To: design team
Subject: kick-off, three-wheel-drive robotic lawn mower

Owners of hilly gardens up to 1,000 m² want a mower that works alone, without a buried boundary wire. Ours must mow such a lawn within a ten-hour day. It is a middle-priced product: cost matters, but not above grip and safety. Plan for 40,000 a year.

Targets:
- Cut at least 200 mm wide, with a height that the machine sets itself from 25 to 60 mm. The cutter turns at 2,500 rpm.
- Travel at 0.4 m/s or more, climb and descend 45% slopes, and cross 30 mm edges.
- Turn on the spot without tearing the turf.
- Run 1.8 hours per charge at an average of 55 W, from a 21.6 V pack.
- Stay within 750 × 500 × 330 mm and 20 kg, so that one person can carry it.
- Live outdoors from -20 to 50 °C, and take hosing to IP66.
- Meet IEC 60335-2-107. The cutter stops within 2 s of a stop press or of being lifted.

It must fit our existing dock. This has two sprung contact tongues, 88 mm to each side of the middle and 128.5 mm above the ground, and gives 25.2 V at 4 A.

We assemble in house and buy from the supplier base usual in garden machinery: sheet metal, tube, machining, forging, castings, powder metal, extrusions, plastics, rubber, springs, electronics and motors.

**Design reasoning**

**What the slope and the edge demand**

1. *Pull.* I size at the 20 kg limit. A 45% slope is 24.2°. With a rolling coefficient of 0.1 the pull is 196 N × (0.41 + 0.09) = 98 N.

2. *Why the nose wheel must drive.* I plan for a third of the weight on the front wheel and a mass centre about 140 mm high. Downhill, almost half the load on the ground is then on the front wheel. Braking with the rear wheels alone would need a grip coefficient near 0.9; with all three it is 0.45.
   The 30 mm edge says the same. Lifting a front wheel of 42.5 mm radius over it takes 65 N × 40.6 mm = 2.6 N m about the edge. The rear wheels, at a grip of 0.6, push with 78 N on a 12.5 mm lever: 1.0 N m. A front motor with a 2.2 N m peak closes the gap, with little to spare.

**Turning without tearing**

3. *One steered wheel at the nose, ±90°.* The mower spins about the middle of its rear axle, so a wheel on the centre line must then point exactly sideways. A sideways-rolling omni wheel would need no steering. But it takes no side force: on a 45% cross slope the rear motors would have to hold 80 N × 0.134 m = 10.7 N m of yaw, about 3 N m each of their 5.5. A castor can't easily be driven.

4. *Places.* The wheelbase is 401 mm and the rear track 394. The steering axis crosses the front axle, so driving doesn't pull the steering round.

5. *Steering drive.* Scrubbing a 62 mm wide tyre takes about 65 N × 0.7 × 15.5 mm = 0.7 N m. A worm gearmotor of 1.2 N m and 45 rpm drives an 18:54 gear pair, which gives 3.4 N m at peak, 2.5 rated, and 90°/s. The worm holds the angle without current. Lugs stop the fork at 93°. With so little turn, the hub motor's lead can pass through the hollow kingpin, and no slip ring is needed.

**Three wheel drives**

6. *Rear.* Brushless 40 W motors with 50:1 planetary reducers lie on the wheels' own axis. Each gives 5.5 N m rated and 11 peak. On wheels of 110 mm radius, two give 100 N at 0.5 m/s. A gearless hub motor would have to make all 11 N m itself, in a much larger magnet ring. Each 12 mm stainless axle runs in two 6001 bearings in a die-cast block. A sintered steel driver carries its torque into the nylon wheel.

7. *Front.* A 25 W hub motor with 8:1 gearing adds 1 N m / 42.5 mm = 24 N. Its aluminium drum also sheds the heat.

**One disc that sets its own height**

8. *Cutter.* Six 0.7 mm blades swing on a 174 mm circle and cut 220 mm. At 2,500 rpm their tips run at 29 m/s. Fixed blades would pass every stone's blow to the motor shaft; these fold back. Two small discs would need two motors and two seals. The direct motor gives 0.38 N m at peak, or 100 W.

9. *Lift.* The motor's cup slides 50 mm on two 8 mm rods, moved by a stepper and a Tr8×2 screw. The screw gives 0.2 N m × 2π / 2 mm × 0.3 = about 190 N at best, 120 rated, and holds itself. A rubber bellows seals the moving cup.

10. *Guard.* It rides with the cup, so its side rails stay 13 mm below the blades at every height.

**Keeping the hose out**

11. *A sealed tub under a loose body.* Sealing the styled shell would mean a watertight joint at every panel. Instead a PP-GF30 tub and lid hold the control board and computer, with a silicone ring squeezed from 3.8 to 3.0 mm by 17 screws from above and two from below. The board for keys and display has a sealed tray of its own under the deck. The ASA shell needn't be tight. Soft foam closes the battery, computer and steering openings, because it doesn't bend the plastic floor.

12. *Heat and air.* The 8 W computing module lies on a finned aluminium panel in the floor. A membrane vent evens the pressure.

13. *Pack.* 21.6 V × 5.1 Ah = 110 Wh. It lies low behind the axle, against the weight of the nose, and comes out under its own cover.

**Seeing, stopping, docking**

14. *Navigation.* LiDAR, camera and satellite antenna replace the wire. The antenna lies under a plastic cap on top.

15. *Stop.* A large button moves two magnets past sensors behind the tray's wall, so no shaft breaks the seal. When the nose is lifted, fork and kingpin sink 4 mm and a switch brakes the disc without the controller.

16. *Dock.* Plated bronze contacts, 28 × 12 mm, sit behind funnels at the dock's positions.

**Making 40,000 a year**

- Injection moulding: shell, tub, deck, guard, wheels, cup. The tools pay at this volume. Walls are mostly 2 to 3.4 mm with draft, and steps where steel shuts on steel lean about 4°.
- Die casting in A380: drive blocks, steering plate, fork, front hub, belly panel. Bearing seats are bored afterwards from 0.4 mm of stock.
- Sintering: pinion, steering gear, wheel driver, disc hub. Their shapes are straight along the press.
- Turning and milling: axles and kingpin. Stamping: blades and contacts.
- Rubber moulding: treads, tyre, bellows. Gaskets are die-cut.
- Bought: motors with reducers, pack, sensors, bearings, seals, plugs and screws.

**Leads**

Battery and rear motor leads stay inside the tub. The cutter's lead hangs in a loop for the 50 mm stroke. Four deck leads end in sealed, coded M12 plugs on the lid, with slack so that the body can be lifted off first.

**Assembly and service**

1. Screw the rear drives to the tub from outside; fit contacts, belly panel and computer.
2. Fit the steering plate with fork, then gear case and sensors. Thread the hub's lead and bolt in the front wheel.
3. Fit rods, cup, bridge and bellows.
4. Fit the control board, plug in, and close the lid.
5. Join deck to shell, plug it in, lower it and screw it from below.
6. Add skirt, battery, tail, guard, disc and rear wheels.

Blades, disc, pack and rear wheels come off without opening the lid. The front wheel needs it open, because its lead is plugged in under it.

**Check against the brief**

- Lawn in a day: met by calculation. 0.5 m/s × 0.22 m is 396 m²/h. At 70% efficiency, 1,000 m² takes 3.6 h of mowing: two charges, with about 2 h at the dock between them, since the current tapers off. That is 5.6 h of the ten, or 7.6 h with a third charge.
- Cut: met, 220 mm wide against 200, 20 to 70 mm high against 25 to 60, 2,500 rpm.
- Speed: met, 0.5 m/s against 0.4.
- 45% slope: pull met, 124 N rated against 98. Downhill the motors must hold back 196 N × (0.41 - 0.09) = 63 N, which they also can. Grip on wet grass is to be tested.
- 30 mm edge: to be tested, and only with the cut above about 45 mm. At the lowest cut the guard clears the ground by 7 mm. So the mower must halt before each edge and raise the cut to 60 mm, which takes up to 8 s at the lift's 5 mm/s. That puts the guard 47 mm up but leaves the grass there longer. Whether LiDAR and camera find a 30 mm edge in time has to be tested.
- Turn on the spot: the geometry is met; turf wear is to be tested.
- Run time: a full, fresh pack gives 110 Wh / 55 W = 2.0 h against 1.8. But the diode in the charging path keeps the pack short of 25.2 V, so 1.8 h isn't shown yet: the lost charge must be worked out, or a transistor with less drop fitted. In frost and with age it is to be tested.
- Size: met, 655.5 × 445 × 289.7 mm over the hub covers and cap, against 750 × 500 × 330. Mass: met, 17.1 kg against 20.
- IP66 and -20 to 50 °C: to be tested. Lithium-ion cells mustn't be charged below 0 °C, so the pack's protection board has to block that.
- Cutter stop: I expect about 1 s; to be tested, with the rest of the standard.
- Dock: met for position, with the contacts at ±88 and 128.5 mm; docking itself is to be tested. The 25.2 V suits six cells of 4.2 V, apart from the diode's drop, and 4 A is within the 6.3 A fuse. Cost: not costed.

Weak spots, of which I accept the second:
- A strip of 112 mm stays uncut along walls, because the disc lies between the wheels. This stays open: the buyer must be asked whether owners may trim it by hand.
- The lift's bushes are only 16 mm apart between centres. At a friction of 0.15 the screw needs 2.4 times the load at the disc, so 120 N lifts about 50 N there. The cutter weighs under 20 N.
- There is no bumper and no springing. Bumps, and a lift by the tail, are read from motor currents and the inertial unit. Before release the body must sit on sprung mounts, with switches that brake the disc at a lift from either end without the controller. Nose bezel and skirt, now only 1 to 2 mm off the charging contacts and the tub, need room for that travel.
- The guard has three bars at each front corner, but is open for about 165 mm between them to let grass in, and open behind too, so reach to the blades needs the standard's probe test. Before release, bars must close both ends to hand and foot; their spacing has to be tested with the probe and in tall grass. The model still lacks these bars, the sprung mounts, the room for their travel and a switch for a lift by the tail.

design.py (build123d, millimetres) builds the pieces and their assembly, and ends with product, the parts list, where each made piece names the folder of its shop programs. Its other words: bodies: what moves as one, the first standing still; joins: how the copies of a body hold; joints: a tree, each at 0 in the pose drawn; holds_by: the pair that keeps a setting, or hand, or load; lifted: off the floor for this move; stops: copies that meet at the end of a range; couples: gears, screws, belts and cables; rolls: how it runs on the floor; springs: their two ends; cables: drawn only; order: each copy with the way it comes from, and how far; show: about six seconds of the product at work; along: threaded on before the wire is fixed; slings: cloth or cord fast to two bodies; yearly: how many are made in a year; spec: the ratings, loads, sizes and flows of such a product; turn: leaves its place by turning; drives: what moves each axis; unit: two parts of one bought reducer or screw. Part 1 of 4:

FILE: design.py
"""Three-wheel-drive robotic lawn mower. x runs forward, y to the left, z up; the origin is on the ground under the rear axle."""

import math
from functools import cache

from build123d import *


def tan(degrees):
    return math.tan(math.radians(degrees))


def polar(radius, degrees, x=0, y=0):
    return x + radius * math.cos(math.radians(degrees)), y + radius * math.sin(math.radians(degrees))


def circle_of(radius, count, first=0, x=0, y=0):
    return [polar(radius, first + 360 * k / count, x, y) for k in range(count)]


def pairs(*places):
    """Each place, and its twin on the right side."""
    return [(p[0], side * p[1], *p[2:]) for p in places for side in (1, -1)]


def oblong(x0, x1, y0, y1, r=0):
    return [(x0, y0, r), (x1, y0, r), (x1, y1, r), (x0, y1, r)]


def moved(corners, x, y):
    return [(c[0] + x, c[1] + y, *c[2:]) for c in corners]


def about_x(half):
    """A whole outline from its left half, which runs from front to rear."""
    return [*half, *((x, -y, r) for x, y, r in half[::-1] if y)]


def about_y(half):
    """A whole outline from its half at positive x, which runs upward."""
    return [*half, *((-x, y, r) for x, y, r in half[::-1] if x)]


# ---------------------------------------------------------------- axes
AXLE_Z, WHEEL_IN, WHEEL_OUT = 110, 174.5, 219.5
DISC_X, CUT_Z, LIFT = 152, 70, 50
STEER_X, FRONT_Z, STEER = 401, 42.5, 90

# ---------------------------------------------------------------- mouldings and their screws
WALL, SEAM, DRAFT = 3.2, 0.3, 1.5
FAR = 600
BIG = dict(pilot=3.1, boss=7.6, clear=4.4, head=9.6)  # for thread-forming screws 3.9
SMALL = dict(pilot=2.3, boss=6, clear=3.3, head=7)  # for thread-forming screws 2.9
BOND, TIGHT, SLIP, MAGNET_SEAT = 0.04, 0.01, 0.02, 6.15  # play of a bonded seat; a bearing's bore under its size, N7; a shaft under its size, g6
BASE = (Align.CENTER, Align.CENTER, Align.MIN)
UP, DOWN, AHEAD, ASTERN, LEFT, RIGHT = (0, 0, 1), (0, 0, -1), (1, 0, 0), (-1, 0, 0), (0, 1, 0), (0, -1, 0)
BLEND = 1  # in the inside corners of castings
COVE, ROOT = 1.6, 0.8  # in the inside corners of mouldings: between walls, and at the roots of ribs and bosses
SHUT = 4  # degrees that steel leans where it shuts on steel

# ---------------------------------------------------------------- body: shell, skirt and tail
HEM_Z, TAIL_SEAM_Z = 68, 173
SKIRT_LINE, CREASE_LINE, TOP_LINE = (169.5, 0.078), (210, 0.111), (265, 0.115)  # height at the axle, fall per mm
# Half of the nose in plan: how far behind the tip, in corner lengths, at each share of the half width.
NOSE_PLAN = [(0, 0), (0.01, 0.2), (0.045, 0.4), (0.15, 0.6), (0.31, 0.74), (0.55, 0.845), (0.87, 0.927), (1.3, 0.977), (1.95, 0.998)]
HULL_BACK, HULL_SPREAD, HULL_CORNER = 30, 0.018, 70
HULL = dict(hem=(482, 203), skirt=(479, 199), band=(477.6, 197.6), crease=(476.6, 196.4), belly=(449, 180), top=(418, 160.5))  # tip, half width
ARCH_R, ARCH_FOOT = 120, (128.3, 90)  # from that point down the edge leans, for the mould to shut on it
ARCH_ANGLES = [205 - 22.5 * k for k in range(11)]  # about the rear axle; the radii and half widths below stand at these
RIM_R = [127, 127, 127, 127, 127, 127, 127, 127, 128, 132.5, 145]
RIM_Y, RIM_TOE, RIM_LEAN = 211.3, 0.02, 0.016
CREST_R = [143, 152.5, 160, 165.5, 167.2, 167.5, 169, 179, 200, 198, 206]
CREST_Y = [193, 193, 193, 193, 193, 193, 192, 188, 183, 184, 190]
CROWN_R = [150, 170, 184, 200, 192, 183, 176, 181, 201, 199, 207]
SADDLE_Y = [0, 80, 125, 157, 200]
SADDLE = {-185: (183, 183, 184, 190, 215), -127: (204, 205, 208, 220, 259), -65: (224, 226, 234, 251, 300), 5: (235, 236, 242, 257, 312), 125: (254, 254, 255, 263, 305)}
SHELL_OPENINGS = [oblong(56, 212, -90, 90, 20), oblong(244, 340, -62, 74, 15)]  # for the lift tower and the leads
NOSE = about_y([(60, 113, 25), (97, 94, 25), (153, 94, 14), (155, 147, 12)])
NOSE_MOUTH = [(50, 141, 1), (66, 117, 12), (100, 100, 18), (150, 100, 10), (152, 143, 8)]
NOSE_SLOT = [(74, 136, 1), (75, 121, 4), (100, 120.5, 20), (128, 121, 4), (128.5, 136, 4)]
NOSE_BACK_X, THROAT_X, MOUTH_X, MOUTH_TURN = 450, 454.5, 457.5, 13
NOSE_SCREWS = [(y, 124, 464.5) for y in (-32, 32)]  # y, z, seat
HEM_NOTCH, NOSE_RIB = about_y([(90, 50, 0), (52, 81, 10)]), oblong(468, 490, -13, 13, 3)
SKIRT_SCREWS = pairs((146, 185, 199), (300, 185, 175), (421, 163, 154))  # x, y, top of the tower
TAIL_SCREWS, TAIL_FEET = pairs((-126, 180, 199)), pairs((-129, 120))
TAIL_WEB_RISE = 1.35  # of the web's top, from the seam to its upright: it lies in the mould's leaning parting
INSERT = about_y([(178, 60, 0), (157, 131.5, 32)])
INSERT_FIELD, FIELD_DEPTH = about_y([(168, 48, 0), (149, 121, 24)]), 4.5
INSERT_SCREWS = [(y, 110, -145) for y in (-125, 125)] + [(y, 110, -150) for y in (-72, 72)]  # y, z, seat
POCKET, POCKET_X = oblong(-50, 50, 88, 114, 4), -152
BODY_SCREWS = pairs((250, 165.5, 210), (-88, 152.5, 217))  # x, y, top of the lid's tower

# ---------------------------------------------------------------- deck
DECK_FOOT, DECK_EDGE_Z, DECK_WALL = 195, 271, 3
DECK_HALF, DECK_LEAN = 152, 0.11
VISOR_X, BEZEL_X, LIP_X, GRIP_X = 416, 350, -100, -42
VISOR_Z, LIP_Z = 268, 264
ROOF = {-115: (297, 287), -23: (284.4, 276.5), 63: (276, 272.6), 150: (273.4, 272.2), 290: (273, 272), 425: (272.8, 271.8)}  # height in the middle, and at the edge
DECK_FIELD, DECK_FIELD_Z, FIELD_SLOPE = about_x([(356, 128, 45), (5, 128, 70)]), 271.5, 28  # the flat field within the deck's raised rim
GRIP_ROWS = [(198, -108), (213, -103), (227, -93), (240, -90), (253, -97), (267, -105)]  # height, back
GRIP_TAB = [(-101.5, 260.6), (-91.5, 264.6), (-91.5, 267), (-94.5, 267), (-98.8, 263.9), (-101.5, 263.66)]  # it takes the gate, and stands free behind the deck's lip
BEZEL_ROWS = [(205, 410), (262, 398.5), (265, 401.3), (266.7, 405), (269, 405.2)]  # height, front
CAP_X, CAP_Y, CAP_D, CAP_Z, CAP_EDGE_Z, CAP_TOP = 237, -73, 194, 276, 283, 289.7
CAP_FLAT_D, LIGHT_D, LENS_D, LENS_T = 140, 118, 108, 2
CAP_NOTCH, CAP_NOTCHES, CAP_NOTCH_ANGLE = (8, 5, 3.2), 16, 11
CAP_SCREWS, ANTENNA_SCREWS = circle_of(76, 3, 90), circle_of(40, 3, 30)
CAP_LEAD, CAP_LEAD_D = (0, 46), 12
PLINTH, PLINTH_Z = oblong(160, 328, 38, 124, 10), 275
STOP_X, STOP_Y, STOP_TOP, STOP_SWING = 196, 81, 281.5, 4.5
STOP = oblong(-20.5, 20.5, -34, 34, 5)
STOP_PEGS, STOP_PEG_D, STOP_PEG_L = pairs((-8, 23)), 4.9, 5  # in button and tray, they seat the springs
STOP_MAGNETS, STOP_MAGNET, STOP_POST_D = pairs((13.8, 11)), dict(d=8, high=5, z=-5), 11
STOP_SENSORS = pairs((28, 11))  # they feel 8.5 mT through the tray's wall at rest and 3.4 mT when pressed, and trip at 5.5
SPRING = dict(wire=0.7, outer=6.6, active_coils=10, free_length=21.5, fitted_length=17.1)
STOP_LEDGE, STOP_LEDGE_T = 3, 2.6  # at each end, under the deck
STOP_HINGE = dict(x=-29, half=28, pin=4, cradle=3.2, play=0.25)  # on a tail behind the button, so that a press anywhere on it lowers the magnets
SCREEN_X, SCREEN, WINDOW_LAP, WINDOW_T = 257, oblong(-19, 19, -25, 25, 2), 5, 1.5
KEY_X, KEY_YS, KEY = 303, (-25.5, -8.5, 8.5, 25.5), oblong(-5, 5, -6.5, 6.5, 2)
KEY_MAT, KEY_BEAD = oblong(-10, 10, -35.5, 35.5, 3), 0.8  # the deck presses the bead flat
KEY_PEGS, KEY_PEG_D = [(-9, 17), (9, -17)], 1.8  # they locate the mat in the panel board
PANEL_Z, PANEL_SCREWS = 262, [(x, y) for x in (226.5, 286.5, 318) for y in (49.5, 112.5)]
STOP_FOOT = PLINTH_Z - DECK_WALL - STOP_LEDGE_T - PANEL_Z  # of the button's wall over the tray's flange, and the height of its hinge
PANEL_BOARD, RIBBON_HOLE = oblong(221, 322, 44.6, 117.4, 3), (46, 0, 8)
TRAY, TRAY_WALL, TRAY_FLOOR, TRAY_RIM = oblong(217.4, 325.6, 41, 121, 6), 2.6, 241, PLINTH_Z - DECK_WALL - 1.4  # the panel board's sealed box
TRAY_FLANGE, TRAY_PAD, TRAY_SCREWS = oblong(161, 328, 30, 132, 6), 3.6, [(x, y) for x in (178, 228, 273, 316) for y in (34.5, 127.5)]
TRAY_GROMMET, TRAY_VENT = (272, 58), (272, 106)
DECK_SCREWS = pairs((-62, 100, 257), (135, 134, 254), (337, 128, 250))  # x, y, seat; the rear pair holds the carrying lip down
BEZEL_SCREWS, GRIP_SCREWS = pairs((368, 104, 254)), pairs((-66, 70, 257))
CAMERA_Y, CAMERA_Z, CAMERA_X = -36, 242, 393
CAMERA_WINDOW = oblong(-14.5, 14.5, -7.5, 7.5, 2)
LIDAR_Y, LIDAR_Z, LIDAR_FACE, LIDAR_LENSES = 32, 239, oblong(-35.5, 35.5, -13.5, 13.5, 4), [(-25, 15), (0, 25), (25, 15)]
VENT_Z, VENT_PITCH, VENTS = 257.5, 5.5, 12
LAMP_X, LAMP_Y, LAMP_Z, LAMP_FACE = 396, -76, 253.5, oblong(-7, 7, -4, 4, 2)
BRACKET, BRACKET_X, BRACKET_SEAT, BRACKET_SCREWS = oblong(-90, 92, 226.5, 262, 6), 364, 384, [(-77, 235), (82, 242)]  # y, z
SENSOR_SCREWS = [(LIDAR_Y + y, LIDAR_Z) for y in (-27, 27)] + [(CAMERA_Y + y, CAMERA_Z) for y in (-11, 11)] + [(LAMP_Y + y, LAMP_Z) for y in (-3, 15)]
SENSOR_LEADS, LEAD_SLOT = [(LIDAR_Y, LIDAR_Z), (CAMERA_Y, CAMERA_Z), (LAMP_Y + 6, LAMP_Z)], 6  # the leads are laid into open slots, with their plugs on

# ---------------------------------------------------------------- chassis
SEAL_Z, TUB_WALL, GASKET, GASKET_GAP = 153, 3.4, 1.5, 1.2
FOAM, FOAM_GAP, THIN_FOAM = 3, 2, 1.8  # the soft gaskets of battery cover and belly panel, free and squeezed, and the steering plate's
TUB = about_x([(458, 40, 30), (446.5, 72, 30), (446.5, 116, 30), (385, 152, 60), (135, 152, 100), (100, 141, 100), (-139, 141, 72)])
FLANGE = about_x([(467, 65, 5), (457, 72, 8), (457, 131, 20), (388, 174, 70), (135, 174, 100), (100, 163, 100), (-158, 163, 88)])
FLOOR_Z, BAY_Z, FRONT_FLOOR_Z, BELLY_Z = 75.5, 133, 112, 120
TUB_PROFILE = [(-170, FLOOR_Z, 0), (25, FLOOR_Z, 8), (51, BAY_Z, 8), (254, BAY_Z, 5), (260, FRONT_FLOOR_Z, 5), (490, FRONT_FLOOR_Z, 0), (490, 200, 0), (-170, 200, 0)]
TUB_SCOOP = about_x([(60, 70, 0), (6, 23, 8)])
LID_SCREWS = pairs((461.5, 60), (442, 133), (365, 166), (290, 166), (190, 166), (75, 155), (-52, 155), (-141, 112)) + [(-152, 0)]
FLOOR_SCREWS, NICHE_X = pairs((57, 123, 176)), (-34, 47)  # x, y, top of the tower; the niches of the drives
LID_Z, LID_TOP = 198, about_x([(420, 36, 30), (411, 66, 30), (408, 102, 30), (362, 138, 60), (135, 140, 100), (100, 131, 100), (-122, 131, 66)])
TOWER, TOWER_PROFILE = oblong(62, 206, -84, 84, 16), [(40, 185, 0), (230, 185, 0), (230, 245, 0), (152, 245, 6), (146, 264, 6), (40, 264, 0)]
GROMMET_D, VENT_AT, VENT_D = 18, (10, 0), 12
LID_SOCKETS = {"antenna": (254, -18), "camera": (282, -18), "LiDAR": (282, 18), "panel": (254, 18)}  # M12, each with its own coding
SOCKET_D, SOCKET_END, BOOT_Z, BOOT_END = 12, -14, 21, 28  # from the top of the lid
MODULE_PLUGS = {"antenna": (-12, -36), "camera": (-12, -18), "LiDAR": (-12, 0), "computer": (-12, 18)}  # on the computing module
LEADS = {"panel": (0, -3, 4), "lamp": (3, 2.5, 3), "ring": (-3, 2.5, 1.5), "hub": (0, 0, 3.5)}  # place in their grommet, diameter
HUB_PLUG, HUB_PLUG_D, HUB_PLUG_L = (330, 8, 168), 8, 36  # slim enough for the kingpin's bore
BATTERY_X, BATTERY, BATTERY_H, BATTERY_BAY, BATTERY_BAY_Z = -82, oblong(-34, 34, -68, 68, 4), 43, oblong(-34.2, 34.2, -82, 82, 4), 117.5
BATTERY_LEAD, BATTERY_SLOT, BATTERY_PAD, PAD_T = (BATTERY_X, 75), oblong(-7.5, 7.5, -4.5, 4.5, 3), oblong(-8, 8, -35, 35, 3), 5  # the slot passes an XT30 plug
COVER_SCREWS = pairs((-38, 98.5), (-123, 97)) + [(-33, 0), (-130, 0)]
COVER = about_x([(3, 24, 8), (22, 46, 6), (22, 93, 4), (-29, 93, 4), (-29, 139, 4), (-137.5, 139, 70)])
COVER_RIBS, LABEL = [24 * k - 84 for k in range(8)], oblong(-119, -48, -90, 90, 5)
BOARD_X, BOARD_Y, BOARD_Z, BOARD, BOARD_HOLES = -76, -14, 131, oblong(-50, 50, -82, 82, 4), pairs((-32, 62), (26, 52))
PLUGS = {"battery": (-38, 75), "charge": (8, 74), "left wheel": (42, 66), "cutter": (42, 41), "steering": (43, 14), "lift": (43, -10), "hub": (42, -36.5), "right wheel": (42, -66),
         "encoder": (4, -76), "home": (-8, -76), "panel": (-25, -76), "drop": (-44, -54), "computer": (-44, -39)}  # on the control board
PANEL_PLUGS = {"control": (76, 2), "display": (59, 0), "ring": (48, -25.5), "lamp": (104, -25.5)}  # under the panel board
BELLY_X, BELLY, BELLY_SEAT, BELLY_RIBS = 303, oblong(-30, 30, -68.5, 68.5, 11), 133, [11.3 * k for k in range(-5, 6)]
BELLY_SCREWS, COMPUTER_SCREWS, COMPUTER_Z = pairs((-18, 79), (18, 79)), pairs((-17, 53), (17, 53)), BELLY_Z + 11.5
COMPUTER_TAPS = [(x, y, COMPUTER_Z, -1, 3, 5.4, 6.6) for x, y in COMPUTER_SCREWS]  # x, y, mouth, way, size, thread, hole
CONTACT_X, CONTACT_Y, CONTACT_Z, CONTACT_STUDS, CONTACT_T = 446.6, 88, 128.5, (-8, 8), 1
CONTACT_GASKET, CONTACT_GAP, CONTACT_PIP = GASKET, 1.15, 5.5  # free and squeezed; the contact seats on a pip round each stud
CONTACT, CONTACT_HOLE, CONTACT_BACK, STUD_D = oblong(-14, 14, -6, 6, 2), 3.2, 442.65, 3
TUB_RIBS = dict(along=[(60, 420, 102), (60, 400, 128)], across=[(120, 72), (175, 72), (230, 20), (300, 90), (350, 90)])  # from x, to x, y; x, from y
FENCE, FENCE_Z = oblong(151, 186, 61.8, 64.2), 164  # keeps the leads from under the lift
TERMINAL_T, TERMINAL_END, NUT_T = 0.8, 13, 2.4
LID_RIBS = dict(along=(-100, 100), across=(-70, -20, 40, 230, 268, 298))
BELLY_FLANGE = oblong(-36, 36, -85, 85, 13)
SPLASH_R, SPLASH_Y = 123, 125  # the dark walls inside the wheel arches

PANEL_HOLES = [(x - STOP_X, y - STOP_Y, 3.2) for x, y in PANEL_SCREWS] + [(KEY_X - STOP_X + x, y, KEY_PEG_D + 0.1) for x, y in KEY_PEGS] + [RIBBON_HOLE]

# ---------------------------------------------------------------- rear drives; z runs outward from the tub's wall
DRIVE_Y, BULGE_D, DRIVE_D, DRIVE_RATIO = 122, 68.6, 42, 50
DRIVE_BLOCK, BLOCK_Z = oblong(-42.5, 42.5, -32, 32, 8), (23, 35, 46)
DRIVE_SCREWS, BLOCK_SCREWS, REDUCER_SCREWS = circle_of(29.4, 4, 45), pairs((-33, 22.5), (33, 22.5)), circle_of(17.5, 4, 45)
DRIVE_TUBE_D, DRIVE_NOSE, DRIVE_SEAT, DRIVE_BOSS_D, DRIVE_RIB = 48.6, 1.5, 8, 9, 30  # the tube squeezes an O-ring, and the housing seats on the heads of brass inserts
DRIVE_SOCKET, DRIVE_INSERT = (49.4, 54.4), dict(d=5, head=8, head_t=1, long=7)
BLOCK_NOTCHES = (-26, 26)  # in the seam
CAST_WALL, STOCK = 3.2, 0.4
BLOCK_GASKET, HOUSING_END = 0.5, BLOCK_Z[1] - 0.4
BLOCK_WINDOW = about_x([(39.5, 17, 1), (27.5, 17, 5), (27.5, 29, 1), (-27.5, 29, 1), (-27.5, 17, 5), (-39.5, 17, 1)])  # in that gasket
AXLE_BEARINGS, AXLE_SEAL_Z, CAP_END = (37.2, 50), 58, 66
AXLE_D, AXLE_FLATS, AXLE_COLLAR_D, AXLE_THREAD = 12, 9, 16, 8
AXLE_Z_STEPS = dict(start=11, socket=25, wheel=67, thread=84, end=97)  # the nut clamps the wheel's driver against the ends of the flats
WHEEL_WASHER = (8.4, 24, 2)  # ISO 7093
PITCH = {3: 0.5, 4: 0.7, 8: 1.25}
DRIVE_TAPS = [(x, y, HOUSING_END, -1, 4, 7.6, 9.2) for x, y in BLOCK_SCREWS]  # x, y, mouth, way, size, thread, hole
CAP_BORES = [(28, AXLE_SEAL_Z), (22, AXLE_SEAL_Z + 5.5)]  # diameter, floor: two 6001 bearings, which slide in (H7), and the seal

# ---------------------------------------------------------------- rear wheels; z runs outward from the inner face
WHEEL_R, WHEEL_W, TREAD_R, RIM_OUT, TEETH = 110, WHEEL_OUT - WHEEL_IN, 99, 94, 36
TOOTH_ROOT, TOOTH_TIP, TOOTH_REACH, TOOTH_NOTCH, NOTCH_R = 11.5, 4.4, 7.5, (6.5, 13.5), 105
WEB_Z, RIM_TOP, HUB_Z, HUB_D, SPOKES = (29, 32), 42.3, 17, 27, 12
DRIVER = dict(hexagon=19, flange=26, foot=14.5, press=0.1)  # the steel hub that takes the axle's torque into the core
COVER_R, STAR_Z, BUTTON_D = 93.6, 38, 54
COVER_WALL = 2.2
STAR = [(*polar(r, a + 72 * k), edge) for k in range(5) for r, a, edge in ((49, 67, 3), (84, 70.5, 9), (83, 92, 10))]
HOOK_R, HOOK_W, HOOK_T, BARB, HOOKS = 88, 12, 1.8, 0.8, 4

# ---------------------------------------------------------------- steering and front wheel
PLATE_Z, PLATE_SCREWS = (107, FRONT_FLOOR_Z - GASKET_GAP), [(x, y) for x in (-37, 37) for y in (-80.5, 38.5)] + [(-46, -21), (46, -21)]
PLATE_PILOT = 9  # depth of these screws' holes; their bosses leave room for a socket on the charging contact's nut
PLATE = [(-44, -89, 8), (44, -89, 8), (54.5, -21, 12), (44, 47, 8), (-44, 47, 8), (-54.5, -21, 12)]
PLATE_TAB = oblong(-57, -45, -33, -9, 1.5)
PLATE_CELLS = [(x, y) for x in range(-30, 31, 12) for y in range(-66, -29, 12) if math.hypot(x, min(y + 42, 0)) < 36]
GEAR_CASE, GEAR_CASE_Z, GEAR_CASE_WALL = oblong(-33, 33, -73, 33, 32.9), 160.5, 2.4
CASE_SCREWS, CASE_SEAT = [(21.5, -30), (19, -49.5), (-7, -60)], 130
CASE_TAPS = [(x, y, CASE_SEAT, -1, 4, 8.4, 10) for x, y in CASE_SCREWS]
WHEEL_DROP, DROP_AT, DROP_SCREWS, DROP_NOSE_D = 4, (0, 21), [(-8.5, 21), (8.5, 21)], 9  # off the ground, the fork sinks and takes the gear away from the drop switch
MODULE, PINION_TEETH, GEAR_TEETH, BACKLASH, GEAR_Z = 1, 18, 54, 0.1, (145, 153)
GEAR_HUB_D, GEAR_RELIEF = 24, 0.5
PINION_Y, PINION_Z = -MODULE * (PINION_TEETH + GEAR_TEETH) / 2, GEAR_Z[0] - WHEEL_DROP - 1
WORM_SCREWS, ENCODER_SCREWS = [(x, PINION_Y + y) for x in (9, -20) for y in (-13, 13)], [(-19, 0), (19, 0)]
KINGPIN_D, KINGPIN_BORE, KINGPIN_FLATS, KINGPIN_PLAY, NECK_FLATS = 20, 9, 18, 0.05, 13
KINGPIN_Z = dict(foot=91.5, slot=97, collar=106, thrust=117, flats=GEAR_Z[0], clip=154, neck=157, top=172)
KINGPIN_FOOT_D, KINGPIN_COLLAR_D, KINGPIN_NECK_D, CLIP_D, CLIP_W, PRESS = 18, 24, 14, 19, 1.3, 0.06  # the foot is knurled
KINGPIN_BUSH, KINGPIN_TOWER = dict(d=24, flange=28, flange_t=2, long=10, press=0.04), (119, 139)  # a flanged bush goes into each end of the tower's bore
KINGPIN_SEATS = [(32 - TIGHT, PLATE_Z[0], KINGPIN_TOWER[0]), (KINGPIN_BUSH["d"], *KINGPIN_TOWER)]  # diameter, mouth, floor: the seal, and the bushes
STOP_LUG, STOP_PAST, STOP_LUG_Z = 9, 3, 99.8  # half angle of the lugs, degrees of overtravel, foot of the fixed lugs
CROWN_Z, FORK_IN, FORK_OUT, FORK_FOOT, CROWN_HALF, PIN_Y, PIN_HOLE = (91, 95), 46.5, 57.5, 36, 25, 52.5, 4.2
LEG_SCREW_Z, LEG_HALF, LEG_SEAT, LEG_FACE = 85, 11.3, FORK_IN + 4.5, 7.1
LEAD_WAY = dict(wide=4.4, roof=95.6, reach=41, hump=98.8, window=10, window_z=75, notch=11)  # for the motor's lead: up the left leg, through a window, and along a groove in the crown
LEAD_COVER, LEAD_COVER_T, LEAD_COVER_SCREWS = oblong(-14, 14, -31, 31, 4), 0.8, [(10, 27), (-10, -27)]
FRONT_AXLE_D, FRONT_AXLE_MID_D, FRONT_FLATS, FRONT_FLATS_FROM = 15, 17, 12, 46
LEAD_HOLE = dict(d=4.5, mouth=42, slope=40)  # the motor's lead slants through the axle, under seal and bearing
LEAD_GROOVE = dict(wide=4, floor=3.1, start=40.5)  # from there it lies sunk to the axle's end, so that bearing, seal and drum pass over it
TYRE_R, TYRE_HALF, DRUM_R, DRUM_BORE, LUGS, LUG_ROW = 37.5, 31, 34.7, 57, 10, 18.5
TYRE_GRIP = 0.8  # a side
HUB_SCREW_R, HUB_SCREW_ANGLE = 31.6, 37
HUB_FACE, HUB_END, HUB_SCREWS, HUB_RING_D, HUB_RATIO = 29, 39.5, circle_of(HUB_SCREW_R, 6, HUB_SCREW_ANGLE), 50, 8
SUN_D, PLANET_D, RING_D = 22.5, 11.25, 45  # pitch circles of both stages; the second carrier is fixed, so the ratio is 3 x 2 + 2
HUB_STAGES, HUB_STATOR, ROTOR_BEARINGS = ((8, 13), (15.8, 21.8)), (-18, -4), (-3.5, 1.5)  # two 6803 bearings carry the rotor
HUB_BORES = [(24 - TIGHT, HUB_FACE + 5.1), (21, HUB_FACE + 8.5)]  # diameter, floor: a 6802 bearing with 0.1 of end play, and the seal
HUB_TAPS, HUB_RIB = [(x, y, HUB_FACE, -1, 3, 7, 9) for x, y in HUB_SCREWS], -50
RING_SEAT, SPIGOT_END, SPIGOT_D = HUB_FACE - 2, HUB_FACE - 12, DRUM_BORE - 0.08
SPIGOT_RING, SPIGOT_GROOVE_D, SPIGOT_GROOVE_Z = 54, 54.6, HUB_FACE - 6  # O-ring on the side cover

# ---------------------------------------------------------------- cutter and lift; x from the disc's axis
DISC_R, DISC_RIM, BLADE_PIVOT_R, BLADES, DISC_SCREWS = 99, 9.5, 87, 6, circle_of(18, 3)
FIELD_Z, LAND_Z, PIVOT_Z, DISC_CAP_D = 1.2, 4, 0.6, 20.6  # the blades swing right round under the lobed field
DISC_FIELD = [(*polar(r, a + 60 * k), edge) for k in range(6) for r, a, edge in ((87, -13, 20), (63, 0, 15), (87, 13, 20), (92, 30, 45))]
BLADE, BLADE_T, BLADE_HOLE, BEVEL = about_x([(23, 9, 0.6), (-6, 9, 1), (-13, 4.5, 1)]), 0.7, 7, 20
HUB_SEAT, DISC_HUB = 8.5, dict(pilot=16, flange=46, thick=5, foot=6, top=21.5)  # above the blades
CUTTER_SHAFT, END_WASHER = dict(d=10, shoulder=-4.5, end=-19.5, thread=11), (4.3, 12, 1)  # an end screw clamps the hub against the shoulder; ISO 7093
GUARD_Z, GUARD_FOOT, GUARD_WALL = 87, 57, 3
GUARD = about_x([(99, 134, 4), (-22, 134, 30), (-80, 108, 5), (-102, 84, 12)])
RAIL = [(-76, 100, 2), (-20, 123, 30), (105, 123, 4), (105, 132.5, 4), (-22, 132.5, 36), (-80, 108, 2)]
RAIL_RIBS = range(-10, 100, 18)
COMBS = [(93, 84), (93, 108), (103.5, 128)]  # back, y
CUP_D, CUP_Z, CARRIAGE_Z, GUIDE_TOP, CUTTER_SCREWS = 66, 93, 196, 220, circle_of(19, 4, 45)
MOTOR_SCREWS = circle_of(19, 2, 90)  # they keep the motor in its cup while the guard is off
COLLAR_Z, WEB_GAP = 214, 13  # the cup's wall goes on above the carriage, and two webs tie each guide to it
CUP_RING, CORD, GROOVE_DEPTH, GROOVE_W = 45, 1.5, 1.15, 2  # O-ring under the motor
BUSH_D, BUSH_L, BUSH_PRESS = 12, 8, 0.1  # knurled
BUSH_ZS = (CARRIAGE_Z, GUIDE_TOP - BUSH_L)
RODS, ROD_D, ROD_L, LEAD_X, LEAD_PITCH = pairs((-30, 42)), 8, 90, -48, 2
ROD_PLAY, ROD_FLOAT = 0.05, (0, 0.6)  # the second rod floats sideways in its sockets, so that the two can't bind
CARRIAGE = about_x([(37, 37, 36), (-20, 53, 10), (-41, 53, 10), (-62, 32, 10)])
NUT_SCREWS, HOME_AT, HOME_SCREWS = pairs((LEAD_X, 8)), (-52, -28), [(-60, -28), (-44, -28)]
BRIDGE_Z, BRIDGE, BRIDGE_LEGS, BRIDGE_FOOT = 226, oblong(-75, -1, -75, 75, 10), pairs((-62, 63), (-12, 63)), 149  # a web ties the two legs of each side
STEPPER_SCREWS = [(LEAD_X + x, y) for x in (-15.5, 15.5) for y in (-15.5, 15.5)]  # NEMA 17
BELLOWS_R, BELLOWS_FOLDS, BELLOWS_WALL = (36.5, 47), 5, 0.8  # 108 of wall for a length of 26 to 76
BELLOWS_FLANGE_R, RING_SCREWS = 54, circle_of(59, 8, 22.5)
BELLOWS_FLANGE_T, BELLOWS_GAP, RING_LIP = 3, 2.3, 2  # the flange free and squeezed, and the ring's lip under it
GASKETS = {"Battery gasket": (BATTERY_BAY, -1.4, -5.4, FOAM), "Belly gasket": (BELLY, -0.4, -4.4, FOAM), "Steering gasket": (GEAR_CASE, -1, -6.5, THIN_FOAM),
           "Tray gasket": (TRAY, TRAY_WALL, 0, 2)}  # outline, inner and outer inset, thickness


# ================================================================ shapes that many pieces share
def outline(corners, inset=0, z=0):
    """A wire of lines and arcs through corners (x, y, radius), anticlockwise, drawn in by inset."""
    spots, ends = [Vector(c[0], c[1], z) for c in corners], []
    for k, corner in enumerate(corners):
        come, go = (spots[k] - spots[k - 1]).normalized(), (spots[(k + 1) % len(spots)] - spots[k]).normalized()
        turn = math.atan2(come.cross(go).Z, come.dot(go))
        inward = Vector(-come.Y - go.Y, come.X + go.X).normalized()
        tip = spots[k] + inward * (inset / math.cos(turn / 2))
        r = max(corner[2] - math.copysign(1, turn) * inset, 0.3) if len(corner) > 2 and corner[2] else 0
        leg = r * abs(math.tan(turn / 2))
        ends.append((tip - come * leg, tip + inward * math.copysign(r / math.cos(turn / 2) - r, turn), tip + go * leg))
    edges = []
    for k, (start, middle, end) in enumerate(ends):
        edges.append(Edge.make_line(ends[k - 1][2], start))
        if (end - start).length > 1e-6:
            edges.append(Edge.make_three_point_arc(start, middle, end))
    return Wire(edges)


def sketch(corners, z=0, inset=0, on=Plane.XY):
    with BuildSketch(on.offset(z)) as plan:
        add(Face(outline(corners, inset)))
    return plan.sketch


def section(profile):
    """Half of a turned shape: (radius, height, corner radius)."""
    return sketch(profile, on=Plane.XZ)


def level(places, z):
    return Locations(*((x, y, z) for x, y, *_ in places))


def facing(way, places):
    return Locations(*(at(*place, way) for place in places))


def at(x=0, y=0, z=0, way=UP):
    """A place whose own z points that way: for a screw, the side its head is on."""
    return Location(Plane((x, y, z), x_dir=(0, 1, 0) if way[0] else (1, 0, 0), z_dir=way))


def roots(part, height, axis=Axis.Z):
    """The inside corners where walls, ribs and bosses stand on a flat face."""
    return creases(part.part).filter_by_position(axis, height - 0.001, height + 0.001)


def creases(shape, outside=False, over=0, turn=37):
    """The inside corners of a shape, or the outside ones, that are longer than over and sharper than turn."""
    normals = {}
    for face in shape.faces():
        for edge in face.edges():
            normals.setdefault(edge, []).append(face.normal_at(edge @ 0.5))
    return ShapeList(edge for edge, pair in normals.items() if len(pair) == 2 and edge.length > over and pair[0].cross(pair[1]).dot(edge % 0.5) * (1 if outside else -1) > math.sin(math.radians(turn)))


def eased(shape, radius, z0, z1=None, outside=True):
    """A form with its corners rounded at one height, or between two."""
    return shape.fillet(radius, creases(shape, outside).filter_by_position(Axis.Z, z0 - 0.001, (z0 if z1 is None else z1) + 0.001))


def ribbed(room, *ribs):
    """A room less the ribs and bosses that stand in it, rounded at their roots."""
    rest, old = room.cut(*ribs), set(room.edges())
    return rest.fillet(ROOT, [edge for edge in creases(rest, True) if edge not in old])


def skin(*bands):
    """A solid through bands of wires: smooth within a band, creased between two, flat at both ends."""
    faces = [face for band in bands for face in Shell.make_loft(band, ruled=len(band) == 2).faces()]
    return Solid(Shell([Face(bands[0][0]), *faces, Face(bands[-1][-1])])).fix()


def stack(corners, *levels, on=Plane.XY):
    """One outline, ruled through levels (height, inset)."""
    return Solid.make_loft([on * outline(corners, inset, z) for z, inset in levels], ruled=True)


def taper(corners, z0, z1, inset=0, draft=DRAFT, on=Plane.XY):
    """An outline at z0 that narrows toward z1."""
    return stack(corners, (z0, inset), (z1, inset + abs(z1 - z0) * tan(draft)), on=on)


def prism(corners, z0, z1, inset=0, on=Plane.XY):
    return Solid.extrude(Face(on * outline(corners, inset, z0)), on.z_dir * (z1 - z0))


def across(corners, inset=0, half=FAR):
    """A side profile (x, z), drawn right across."""
    return prism(corners, -half, half, inset, Plane.XZ)


def block(x0=-FAR, x1=FAR, y0=-FAR, y1=FAR, z0=-FAR, z1=FAR):
    return Solid.make_box(x1 - x0, y1 - y0, z1 - z0, Plane((x0, y0, z0)))


def turned(profile, x=0, y=0, inset=0, on=Plane.XY):
    """A profile (radius, height, corner radius), revolved about an upright axis."""
    return on * Solid.revolve(Face(Plane.XZ * outline(profile, inset)), 360, Axis.Z).moved(Location((x, y, 0)))


def peg(x, y, z0, z1, d, draft=0, on=Plane.XY):
    """Diameter d at z0; it narrows toward z1 by the draft, or widens if that is negative."""
    return turned([(0, z0), (d / 2, z0), (d / 2 - abs(z1 - z0) * tan(draft), z1), (0, z1)], x, y, on=on)


def tube(bore, d, z0, z1, x=0, y=0, on=Plane.XY):
    return turned([(bore / 2, z0), (d / 2, z0), (d / 2, z1), (bore / 2, z1)], x, y, on=on)


def flats(across_flats, z):
    """What is milled away for two flats, which face x."""
    with BuildSketch(Plane.XY.offset(z)) as waste:
        with PolarLocations(across_flats / 2, 2):
            Rectangle(10, 30, align=(Align.MIN, Align.CENTER))
    return waste.sketch


def flatted(d, across_flats, z0, z1):
    """A round with two flats, which face x."""
    return peg(0, 0, z0, z1, d) & block(-across_flats / 2, across_flats / 2)


def hexagon(spanner, z0, z1):
    return prism(circle_of(spanner / math.sqrt(3), 6, 30), z0, z1)


def rod_sockets(z0, z1, x=0):
    """A round socket for the first guide rod, and a slot for the second."""
    r = ROD_D / 2 + ROD_PLAY
    return [prism(moved(oblong(-r, r, -r - free / 2, r + free / 2, r - 0.05), x + u, v), z0, z1) if free else peg(x + u, v, z0, z1, 2 * r - ROD_PLAY) for (u, v), free in zip(RODS, ROD_FLOAT)]


def hoop(corners, z0, z1, inner, outer, draft=0):
    """A wall that follows an outline between two insets, and thins toward z1."""
    past = math.copysign(1, z1 - z0)
    return taper(corners, z0, z1, outer, draft).cut(taper(corners, z0 - past, z1 + past, inner + tan(draft), -draft))


def pilot(x, y, mouth, bottom, screw=BIG):
    return peg(x, y, mouth, bottom, screw["pilot"], 0.5)


def boss(x, y, mouth, root, screw=BIG, on=Plane.XY):
    """A screw boss, cored right down to its root."""
    run = abs(root - mouth) * tan(0.6)
    return turned([(screw["pilot"] / 2, mouth), (screw["boss"] / 2, mouth), (screw["boss"] / 2 + run, root), (screw["pilot"] / 2 - run, root)], x, y, on=on)


def well(x, y, floor, mouth, t, screw=BIG, on=Plane.XY):
    """The room for a screw's head and driver, grown by t."""
    return peg(x, y, floor - math.copysign(t, mouth - floor), mouth, screw["head"] + 2 * t, -1, on)


def under(plane, lift=0):
    """All that lies under a plane (height at the axle, fall per mm forward)."""
    return across([(-FAR, -FAR), (FAR, -FAR), (FAR, plane[0] - plane[1] * FAR + lift), (-FAR, plane[0] + plane[1] * FAR + lift)])


def height(plane, x):
    return plane[0] - plane[1] * x


def flip(shape):
    return shape.mirror(Plane.XZ)


def twins(*shapes):
    return [s for shape in shapes for s in (shape, flip(shape))]


def around(shape, count, first=0):
    return [shape.rotate(Axis.Z, first + 360 * k / count) for k in range(count)]


def curve(points):
    return Edge.make_spline([Vector(p) for p in points])


# ================================================================ body
def nose_points(tip, half, corner):
    """From the left flank round the tip to the right flank."""
    left = [(tip - back * corner, share * half) for back, share in NOSE_PLAN]
    return left[:0:-1] + [(x, -y) for x, y in left]


def closed(*edges):
    """The edges, with straight lines over the gaps between them."""
    gaps = [Edge.make_line(a @ 1, b @ 0) for a, b in zip(edges, (*edges[1:], edges[0]))]
    return Wire([e for pair in zip(edges, gaps) for e in pair])


def hull_ring(name, line, inset, lift=0):
    tip, half = (size - inset for size in HULL[name])
    flank = [(x, half + HULL_SPREAD * (tip - 150 - x)) for x in (HULL_BACK, 130, 205, tip - 190)]
    plan = flank + nose_points(tip, half, HULL_CORNER * half / HULL["hem"][1]) + [(x, -y) for x, y in flank[::-1]]
    return closed(curve([(x, y, height(line, x) + lift) for x, y in plan]))


@cache
def skirt_hull(t):
    """The skirt's wall and the bevel at its top, t under the surface."""
    hem, skirt = hull_ring("hem", (HEM_Z, 0), t - 0.3, -8), hull_ring("skirt", SKIRT_LINE, t, -2.5)
    if t > 0:
        return skin([hem, hull_ring("skirt", SKIRT_LINE, t + 0.4, 8)])
    return skin([hem, skirt], [skirt, hull_ring("band", SKIRT_LINE, t + 1.4, 2.5)])


@cache
def upper_hull(t):
    """The upright band, the crease and the shoulder."""
    middle = tuple((a + b) / 2 for a, b in zip(CREASE_LINE, TOP_LINE))
    band, crease = hull_ring("band", SKIRT_LINE, t - 0.4, -12), hull_ring("crease", CREASE_LINE, t, -0.35 * t)
    return skin([band, crease], [crease, hull_ring("belly", middle, 0.8 * t, -0.62 * t), hull_ring("top", TOP_LINE, 0.5 * t, -t)])


def arch_rail(radii, widths, inset):
    spots = [polar(r - inset, angle, 0, AXLE_Z) for r, angle in zip(radii, ARCH_ANGLES)]
    points = [Vector(x, widths(k, x, z), z) for k, (x, z) in enumerate(spots)]
    return closed(Edge.make_spline(points, parameters=list(range(len(points)))))


def rim_rail(side, t, inset):
    return arch_rail(RIM_R, lambda k, x, z: side * (RIM_Y - t + RIM_TOE * x - RIM_LEAN * (z - AXLE_Z)), inset)


@cache
def fender(t):
    """Both wheel arches and the crowned back between them."""
    rims = [rim_rail(side, t, 0.2 * t) for side in (1, -1)]
    crests = [arch_rail(CREST_R, lambda k, x, z: side * (CREST_Y[k] - 0.7 * t), 0.92 * t) for side in (1, -1)]
    return skin([rims[0], crests[0]], [crests[0], arch_rail(CROWN_R, lambda k, x, z: 0, 1.05 * t), crests[1]], [crests[1], rims[1]])


def canopy(rows, top=340):
    """All that lies over a surface given as {x: [(y, z) from the middle outward]}."""
    sections = []
    for x, half in rows.items():
        points = [Vector(x, -y, z) for y, z in half[:0:-1]] + [Vector(x, y, z) for y, z in half]
        sections.append(closed(curve(points), Edge.make_line((x, half[-1][0], top), (x, -half[-1][0], top))))
    return Solid.make_loft(sections)


@cache
def saddle(t):
    return canopy({x: [(y, z - t * steep) for y, z, steep in zip(SADDLE_Y, row, (1.04, 1.04, 1.08, 1.3, 1.7))] for x, row in SADDLE.items()})


@cache
def shell_form(t):
    if t < WALL:
        return fender(t).fuse(upper_hull(t)).cut(saddle(t))
    back = fender(t).cut(saddle(t))
    return back.fillet(COVE, [edge for edge in creases(back, True) if (edge @ 0.5).Z > TAIL_SEAM_Z]).fuse(upper_hull(t).cut(saddle(t)))


def arch_opening():
    back, knee, foot = polar(ARCH_R, 210, 0, AXLE_Z), polar(ARCH_R, 30, 0, AXLE_Z), ARCH_FOOT
    edge = [Edge.make_three_point_arc(back, (0, AXLE_Z + ARCH_R), knee), Edge.make_tangent_arc(knee, polar(1, -60), foot)]
    wire = Wire([*edge, *Wire.make_polygon([foot, (foot[0] + (foot[1] - 30) * tan(SHUT), 30), (back[0], 30), back], close=False).edges()])
    return twins(Solid.extrude(Face(Plane.XZ * wire).moved(Location((0, 190, 0))), (0, 200, 0)))


def below_seam(lift=0):
    front = [(FAR, height(SKIRT_LINE, FAR) + lift), (60, height(SKIRT_LINE, 60) + lift)]
    return across([(-FAR, -FAR), (FAR, -FAR), *front, (-20, TAIL_SEAM_Z + lift), (-FAR, TAIL_SEAM_Z + lift)])


def nose_opening(grow):
    return prism(NOSE, 440, FAR, -grow, Plane.YZ)


@cache
def shell_with_towers(t):
    """The shell's form, with the hollow towers that the deck stands on."""
    return shell_form(t).fuse(*(well(x, y, z - WALL, 222, WALL - t) for x, y, z in DECK_SCREWS))


def make_shell():
    bosses = [boss(x, y, z, z + 30) for x, y, z in SKIRT_SCREWS + BODY_SCREWS + TAIL_SCREWS]
    with BuildPart() as shell:
        add(shell_with_towers(0))
        fillet([edge for edge in creases(shell.part) if any(math.dist((x, y), tuple(edge @ 0.5)[:2]) < BIG["head"] for x, y, _ in DECK_SCREWS)], COVE)
        add(below_seam(SEAM), mode=Mode.SUBTRACT)
        add(shell_with_towers(WALL).cut(*bosses), mode=Mode.SUBTRACT)
        add([*arch_opening(), nose_opening(SEAM), *(taper(opening, 270, 215) for opening in SHELL_OPENINGS)], mode=Mode.SUBTRACT)
        fillet(creases(shell.part, over=25), ROOT)
        fillet(creases(shell.part, over=800, turn=30), ROOT)  # inside the shoulder's top edge
        with Locations(*DECK_SCREWS):
            Hole(BIG["clear"] / 2, WALL + 1)
    return shell.part


@cache
def skirt_form(t):
    return skirt_hull(t).fuse(fender(t) & block(x0=50, z1=185))


def hem_notch():
    return prism(HEM_NOTCH, 440, FAR, on=Plane.YZ)


def shelf_z(x):
    return height(SKIRT_LINE, x) - WALL


def nose_bridge():
    """The wall behind the nose bezel that takes its screws, in slots open upward."""
    y, z, seat = NOSE_SCREWS[1]
    wall = taper(oblong(seat - WALL, seat, -y - 12, y + 12), z + 7, 105, draft=-0.5, inset=7 * tan(0.5))
    slots = [prism(moved(about_y([(2.2, -2.2, 2), (2.5, 10, 0)]), y, z), seat - 5, seat + 1, on=Plane.YZ) for y, z, _ in NOSE_SCREWS]
    return wall.cut(*slots).fuse(taper(oblong(seat - WALL - 1, 490, -y - 13, y + 13), 104, 104 + WALL), hoop(NOSE_RIB, 104.5, 98, 2, 0, 1))


def make_skirt():
    shelves = block(120, 436, -230, 230, 100, 190).cut(under(SKIRT_LINE, -WALL)).cut(taper(FLANGE, 90, 200, -1.5, -0.5))
    with BuildPart() as skirt:
        add(skirt_form(0) & below_seam() & block(x0=90, z0=HEM_Z))
        add(skirt_form(WALL).cut(shelves, nose_bridge()), mode=Mode.SUBTRACT)
        add([*arch_opening(), nose_opening(SEAM).cut(block(x1=NOSE_SCREWS[0][2] + 1, y0=-50, y1=50)), hem_notch()], mode=Mode.SUBTRACT)
        add([peg(x, y, z, shelf_z(x) + 1, BIG["head"] + 4.6, -1) for x, y, z in SKIRT_SCREWS])
        add([well(x, y, z - WALL, 100, 0) for x, y, z in SKIRT_SCREWS], mode=Mode.SUBTRACT)
        with Locations(*SKIRT_SCREWS):
            Hole(BIG["clear"] / 2, WALL + 1)
    return skirt.part

def dock_funnel(t):
    """The pocket that leads one of the dock's contact tongues in."""
    mouths = [(Plane.YZ * outline(moved(NOSE_MOUTH, -150, 0), -0.6 * t - ahead * tan(DRAFT))).rotate(Axis.Z, MOUTH_TURN).moved(Location((MOUTH_X - 0.9 * t + ahead, 150, 0))) for ahead in (0, 30)]
    throat = Plane.YZ * outline(NOSE_SLOT, -t, THROAT_X - t)
    return Solid.make_loft([Plane.YZ * outline(NOSE_SLOT, 0.3 - t, NOSE_BACK_X - 5), throat, *mouths], ruled=True)


@cache
def nose_form(t):
    return skin([hull_ring("hem", (HEM_Z, 0), t - 1), hull_ring("skirt", (165, 0), t + 0.2)]).cut(*twins(dock_funnel(t)))


def make_nose_bezel():
    with BuildPart() as bezel:
        add(nose_form(0) & prism(NOSE, NOSE_BACK_X, FAR, on=Plane.YZ))
        add(nose_form(2.5).cut(*(boss(y, z, seat, 490, on=Plane.YZ) for y, z, seat in NOSE_SCREWS)), mode=Mode.SUBTRACT)
    return bezel.part


def slotted_lug(x, y, z, back):
    """A level lug that reaches from back to just past x, with a screw slot open at its end. Its top is at z."""
    way, r = math.copysign(1, x - back), BIG["clear"] / 2
    lug = taper(oblong(-8, 8, -WALL, 0), 6, -abs(x - back), 6 * tan(0.5), -0.5, Plane((x, y, z), x_dir=(0, way, 0), z_dir=(way, 0, 0)))
    slot = [(-r, -r, r - 0.1), (9, -r - 0.3, 0), (9, r + 0.3, 0), (-r, r, r - 0.1)]
    return lug.cut(prism(slot, -9, 3, on=Plane((x, y, z), x_dir=(way, 0, 0), z_dir=(0, 0, 1))))


def tab_way(y, seat, half):
    """From a tab out to the rear. It widens as the plug of the mould does that forms the tab's seat."""
    return taper(oblong(y - half, y + half, INSERT_SCREWS[0][1] - 7, TAIL_SEAM_Z), seat + WALL / 2, -200, draft=-SHUT, on=Plane.YZ)


def insert_tabs():
    """Tabs that hang from the tail panel behind the insert."""
    edge = INSERT[1][1] + SEAM
    over_opening = across([(-180, edge), (-130, edge - 50 * tan(0.6)), (-130, 150), (-180, 150)])
    roofs = [taper(oblong(y - 12, y + 12, edge - 1, edge + 2.6), seat + WALL / 2, -180, draft=-0.6, on=Plane.YZ) & over_opening & tab_way(y, seat, 7.4) for y, _, seat in INSERT_SCREWS]
    return [taper(oblong(y - 6.3, y + 6.3, z - 6, edge + 2.4), seat, seat + WALL, on=Plane.YZ).fuse(roof) for (y, z, seat), roof in zip(INSERT_SCREWS, roofs)]


def tail_bracket():
    """A web that rises from the tail panel to a lug under the shell's boss."""
    x, y, z = TAIL_SCREWS[0]
    over_seam = across([(x - 7, TAIL_SEAM_Z + TAIL_WEB_RISE), (x - 7, FAR), (x - 57, FAR), (x - 57, TAIL_SEAM_Z + TAIL_WEB_RISE - 50 * tan(SHUT))])
    web = taper(oblong(y - 10, y - 7, 150, z - 0.5), x + 5, -170, draft=-0.5, on=Plane.YZ).cut(over_seam)
    return web.fuse(slotted_lug(x, y, z, x - 7))


def make_tail_panel():
    with BuildPart() as tail:
        add(fender(0) & block(x1=-90, z0=HEM_Z, z1=TAIL_SEAM_Z))
        add(fender(WALL).cut(*insert_tabs()), mode=Mode.SUBTRACT)
        add(arch_opening(), mode=Mode.SUBTRACT)
        add(prism(INSERT, -200, -100, -SEAM, Plane.YZ).cut(*insert_tabs()), mode=Mode.SUBTRACT)
        fillet(creases(tail.part, over=100), COVE)
        add(twins(tail_bracket() & fender(WALL - 1)))
        with facing(AHEAD, ((seat, y, z) for y, z, seat in INSERT_SCREWS)):
            Hole(BIG["clear"] / 2, WALL + 1)
    return tail.part


@cache
def insert_form(t, lean=2):
    """The tail's surface, with the sunken field, whose sides lean, and the finger pocket."""
    field = taper(INSERT_FIELD, -125, -185, 0.45 + 30 * tan(lean) - t, -lean, Plane.YZ).cut(fender(FIELD_DEPTH + t))
    return fender(t).cut(field).cut(taper(POCKET, POCKET_X + t, -180, -t, -16, Plane.YZ))


def tail_foot():
    """A lug that steadies the insert against the battery cover."""
    x, y = TAIL_FEET[0]
    return taper(oblong(y - 40, y + 40, HEM_Z + 0.6, HEM_Z + 4), -160, x + 16, draft=0.6, on=Plane.YZ) & prism([(-160, y - 19, 0), (x + 16, y, 5), (-160, y + 19, 0)], 60, 80)


def make_tail_insert():
    bosses = [boss(y, z, seat, -180, on=Plane.YZ) for y, z, seat in INSERT_SCREWS]
    with BuildPart() as insert:
        add(insert_form(0) & prism(INSERT, -200, -110, on=Plane.YZ) & block(z0=HEM_Z))
        add(insert_form(DECK_WALL).cut(*bosses), mode=Mode.SUBTRACT)
        fillet(creases(insert.part), ROOT)
        add(twins(tail_foot() & insert_form(DECK_WALL - 1)))
    return insert.part


# ================================================================ deck
def deck_ring(z, front, back, half, t=0, corners=None):
    ahead, behind = corners or (0.95 * (front - BEZEL_X), 0.95 * (GRIP_X - back))
    nose = [Vector(x, y, z) for x, y in nose_points(front - t, half - t, ahead - t / 3)]
    tail = [Vector(-x, -y, z) for x, y in nose_points(-back - t, half - t, behind - t / 3)]
    steps = list(range(len(nose)))
    return closed(*(Edge.make_spline(points, [(0.7 * way, 0, 0), (-0.7 * way, 0, 0)], parameters=steps, scale=False) for points, way in ((nose, ahead), (tail, -behind))))


def deck_half(z):
    return DECK_HALF + DECK_LEAN * (DECK_EDGE_Z - z)


@cache
def deck_form(t):
    foot = deck_ring(DECK_FOOT - t, VISOR_X + 12, LIP_X - 45, deck_half(DECK_FOOT), t)
    edge = deck_ring(DECK_EDGE_Z - 0.8 * t, VISOR_X, LIP_X, DECK_HALF, t)
    bevel = deck_ring(DECK_EDGE_Z + 17 - 0.9 * t, VISOR_X - 30, LIP_X + 98, DECK_HALF - 36, 0.5 * t, (45, 35))
    roof = canopy({x: [(0, middle - t), (165, side - t)] for x, (middle, side) in ROOF.items()})
    barrel = peg(CAP_X, CAP_Y, CAP_Z - t, DECK_FOOT + 5, CAP_D - 2 - 2 * t, -3.5)
    field = taper(DECK_FIELD, DECK_FIELD_Z - t, CAP_TOP - t, -0.25 * t, FIELD_SLOPE - 90)
    body, plinth = skin([foot, edge], [edge, bevel]), taper(PLINTH, PLINTH_Z - t, 265, 0.6 * t, -25)
    if t == DECK_WALL:
        body, barrel, plinth = eased(body, COVE, DECK_EDGE_Z - 0.8 * t), eased(barrel, COVE, CAP_Z - t), eased(plinth, ROOT, PLINTH_Z - t)
    form = body.cut(roof).cut(field).fuse(barrel, plinth)
    return form if t else eased(form, ROOT, DECK_EDGE_Z - 1, CAP_Z, outside=False)


def deck_bays(inset=0):
    """Where the sensor bezel and the grip close the deck. The seams lean, for the mould to shut on them."""
    front = [(BEZEL_X - VISOR_Z * tan(3.5), 0), (FAR, 0), (FAR, VISOR_Z), (BEZEL_X, VISOR_Z)]
    rear = [(-FAR, 0), (GRIP_X + LIP_Z * tan(3.5), 0), (GRIP_X, LIP_Z), (-FAR, LIP_Z)]
    return [across(front, inset), across(rear, inset)]


def make_deck():
    bosses = [boss(x, y, z, z + 30) for x, y, z in DECK_SCREWS + BEZEL_SCREWS + GRIP_SCREWS] + [boss(x, y, PANEL_Z, PANEL_Z + 15, SMALL) for x, y in PANEL_SCREWS + TRAY_SCREWS]
    bosses += [peg(CAP_X + x, CAP_Y + y, CAP_Z - 9, CAP_Z, SMALL["boss"], -1) for x, y in ANTENNA_SCREWS]
    with BuildPart() as deck:
        add(deck_form(0).cut(*(bay.cut(*bosses) for bay in deck_bays())))
        add(deck_form(DECK_WALL).cut(*bosses), mode=Mode.SUBTRACT)
        add(shell_form(-SEAM), mode=Mode.SUBTRACT)
        with BuildSketch(Plane.XY.offset(PLINTH_Z)):
            for x, opening, gap in ((STOP_X, STOP, SEAM), (SCREEN_X, SCREEN, 0)):
                with Locations((x, STOP_Y)):
                    add(sketch(opening, inset=-gap))
            with Locations(*((KEY_X, STOP_Y + y) for y in KEY_YS)):
                add(sketch(KEY, inset=-SEAM))
        extrude(amount=10, both=True, mode=Mode.SUBTRACT)
        extrude(sketch(moved(SCREEN, SCREEN_X, STOP_Y), PLINTH_Z - WINDOW_T, -WINDOW_LAP - 0.2), 5, mode=Mode.SUBTRACT)
        for places, d in ((CAP_SCREWS, SMALL["clear"]), (ANTENNA_SCREWS, SMALL["pilot"]), ([CAP_LEAD], CAP_LEAD_D)):
            with level(moved(places, CAP_X, CAP_Y), CAP_Z):
                Hole(d / 2, 10)
    return deck.part


@cache
def grip_form(t):
    return skin([deck_ring(z, VISOR_X, back + 0.25 * t, deck_half(z), t) for z, back in GRIP_ROWS])


def make_grip():
    with BuildPart() as grip:
        add(grip_form(0) & deck_bays(SEAM)[1])
        add(grip_form(DECK_WALL).cut(*(slotted_lug(x, y, z, -110) for x, y, z in GRIP_SCREWS)), mode=Mode.SUBTRACT)
        add(saddle(-SEAM), mode=Mode.INTERSECT)
        add(across(GRIP_TAB) & taper(oblong(-6, 6, 250, 280), -90, -102, draft=-1, on=Plane.YZ))
    return grip.part


def camera_funnel(t):
    window = moved(CAMERA_WINDOW, CAMERA_Y, CAMERA_Z)
    mouth = oblong(CAMERA_Y - 33, CAMERA_Y + 33, CAMERA_Z - 18, CAMERA_Z + 19, 4)
    return Solid.make_loft([Plane.YZ * outline(window, -0.4 * t, CAMERA_X + 1 - t), Plane.YZ * outline(mouth, -0.4 * t, CAMERA_X + 14 - t)])


@cache
def bezel_form(t):
    rings = [deck_ring(z, front - 0.5 * t * (k > 1), LIP_X, deck_half(z), t) for k, (z, front) in enumerate(BEZEL_ROWS)]
    return skin(rings[:2], rings[1:4], rings[3:]).cut(camera_funnel(t))


def make_sensor_bezel():
    inside = [slotted_lug(x, y, z, 400) for x, y, z in BEZEL_SCREWS] + [boss(y, z, BRACKET_SEAT, 410, on=Plane.YZ) for y, z in BRACKET_SCREWS]
    windows = [moved(CAMERA_WINDOW, CAMERA_Y, CAMERA_Z), moved(LIDAR_FACE, LIDAR_Y, LIDAR_Z), moved(LAMP_FACE, LAMP_Y, LAMP_Z)]
    with BuildPart() as bezel:
        add((bezel_form(0) & deck_bays(SEAM)[0]).cut(under(TOP_LINE, SEAM)))
        add(bezel_form(2.6).cut(*inside), mode=Mode.SUBTRACT)
        with BuildSketch(Plane.YZ.offset(BRACKET_SEAT + 4)):
            add([sketch(window, inset=-0.2) for window in windows])
            with Locations((LIDAR_Y, VENT_Z)), GridLocations(VENT_PITCH, 0, VENTS, 1):
                RectangleRounded(2.6, 4.6, 1)
        extrude(amount=VISOR_X - BRACKET_SEAT, mode=Mode.SUBTRACT)
    return bezel.part


def make_sensor_bracket():
    with BuildPart() as bracket:
        extrude(sketch(BRACKET, BRACKET_X - CAST_WALL, on=Plane.YZ), CAST_WALL, taper=1)
        add([peg(y, z, BRACKET_SEAT, BRACKET_X - 1, BIG["head"] + 4.6, -1.5, Plane.YZ) for y, z in BRACKET_SCREWS])
        fillet(roots(bracket, BRACKET_X, Axis.X), BLEND / 2)
        add([peg(y, z, BRACKET_SEAT - CAST_WALL, BRACKET_X - 9, BIG["head"], -1.5, Plane.YZ) for y, z in BRACKET_SCREWS], mode=Mode.SUBTRACT)
        for places, d in ((BRACKET_SCREWS, BIG["clear"]), (SENSOR_SCREWS, 3.6)):
            with facing(AHEAD, ((BRACKET_X, y, z) for y, z in places)):
                Hole(d / 2)
        for (y, z), way in zip(SENSOR_LEADS, (-1, -1, 1)):
            slot = oblong(y - LEAD_SLOT / 2, y + LEAD_SLOT / 2, *sorted((z - way * LEAD_SLOT / 2, z + way * 30)), LEAD_SLOT / 2 - 0.1)
            add(taper(slot, BRACKET_X - CAST_WALL, BRACKET_X + 1, draft=-3, on=Plane.YZ), mode=Mode.SUBTRACT)
    return bracket.part


def cap_form(t):
    """About the cap's own axis, from the top of the deck's barrel."""
    r = CAP_D / 2
    return turned([(0, -9 * bool(t)), (r - t, -9 * bool(t)), (r - t - 0.3, CAP_EDGE_Z - CAP_Z - 0.8 * t, 1), (CAP_FLAT_D / 2, CAP_TOP - CAP_Z - t, 8), (0, CAP_TOP - CAP_Z - t)])


def make_cap():
    top = CAP_TOP - CAP_Z
    with BuildPart() as cap:
        add(cap_form(0))
        add(cap_form(2.6).cut(*(boss(x, y, 0, top, SMALL) for x, y in CAP_SCREWS)), mode=Mode.SUBTRACT)
        add(peg(0, 0, top - 4, top - 1, LIGHT_D + 5, -2))
        with Locations((0, 0, top)):
            CounterBoreHole(LIGHT_D / 2 - 3, LIGHT_D / 2 + 0.15, LENS_T)
        with PolarLocations(CAP_D / 2, CAP_NOTCHES, CAP_NOTCH_ANGLE):
            Box(*CAP_NOTCH, mode=Mode.SUBTRACT)
    return cap.part


def make_light_ring():
    outer, inner = LIGHT_D / 2, LENS_D / 2
    with BuildPart() as ring:
        revolve(section([(inner - 4, -1.8), (outer - 3.2, -1.8), (outer - 3.2, 0), (outer, 0), (outer, LENS_T), (inner + 0.1, LENS_T), (inner + 0.1, 0), (inner - 4, 0)]), Axis.Z)
    return ring.part


def make_cap_lens():
    with BuildPart() as lens:
        Cylinder(LENS_D / 2, LENS_T, align=BASE)
        chamfer(lens.edges().sort_by(Axis.Z)[-1], 0.5)
    return lens.part


def make_display_window():
    with BuildPart() as window:
        extrude(sketch(SCREEN, inset=-WINDOW_LAP), WINDOW_T)
    return window.part
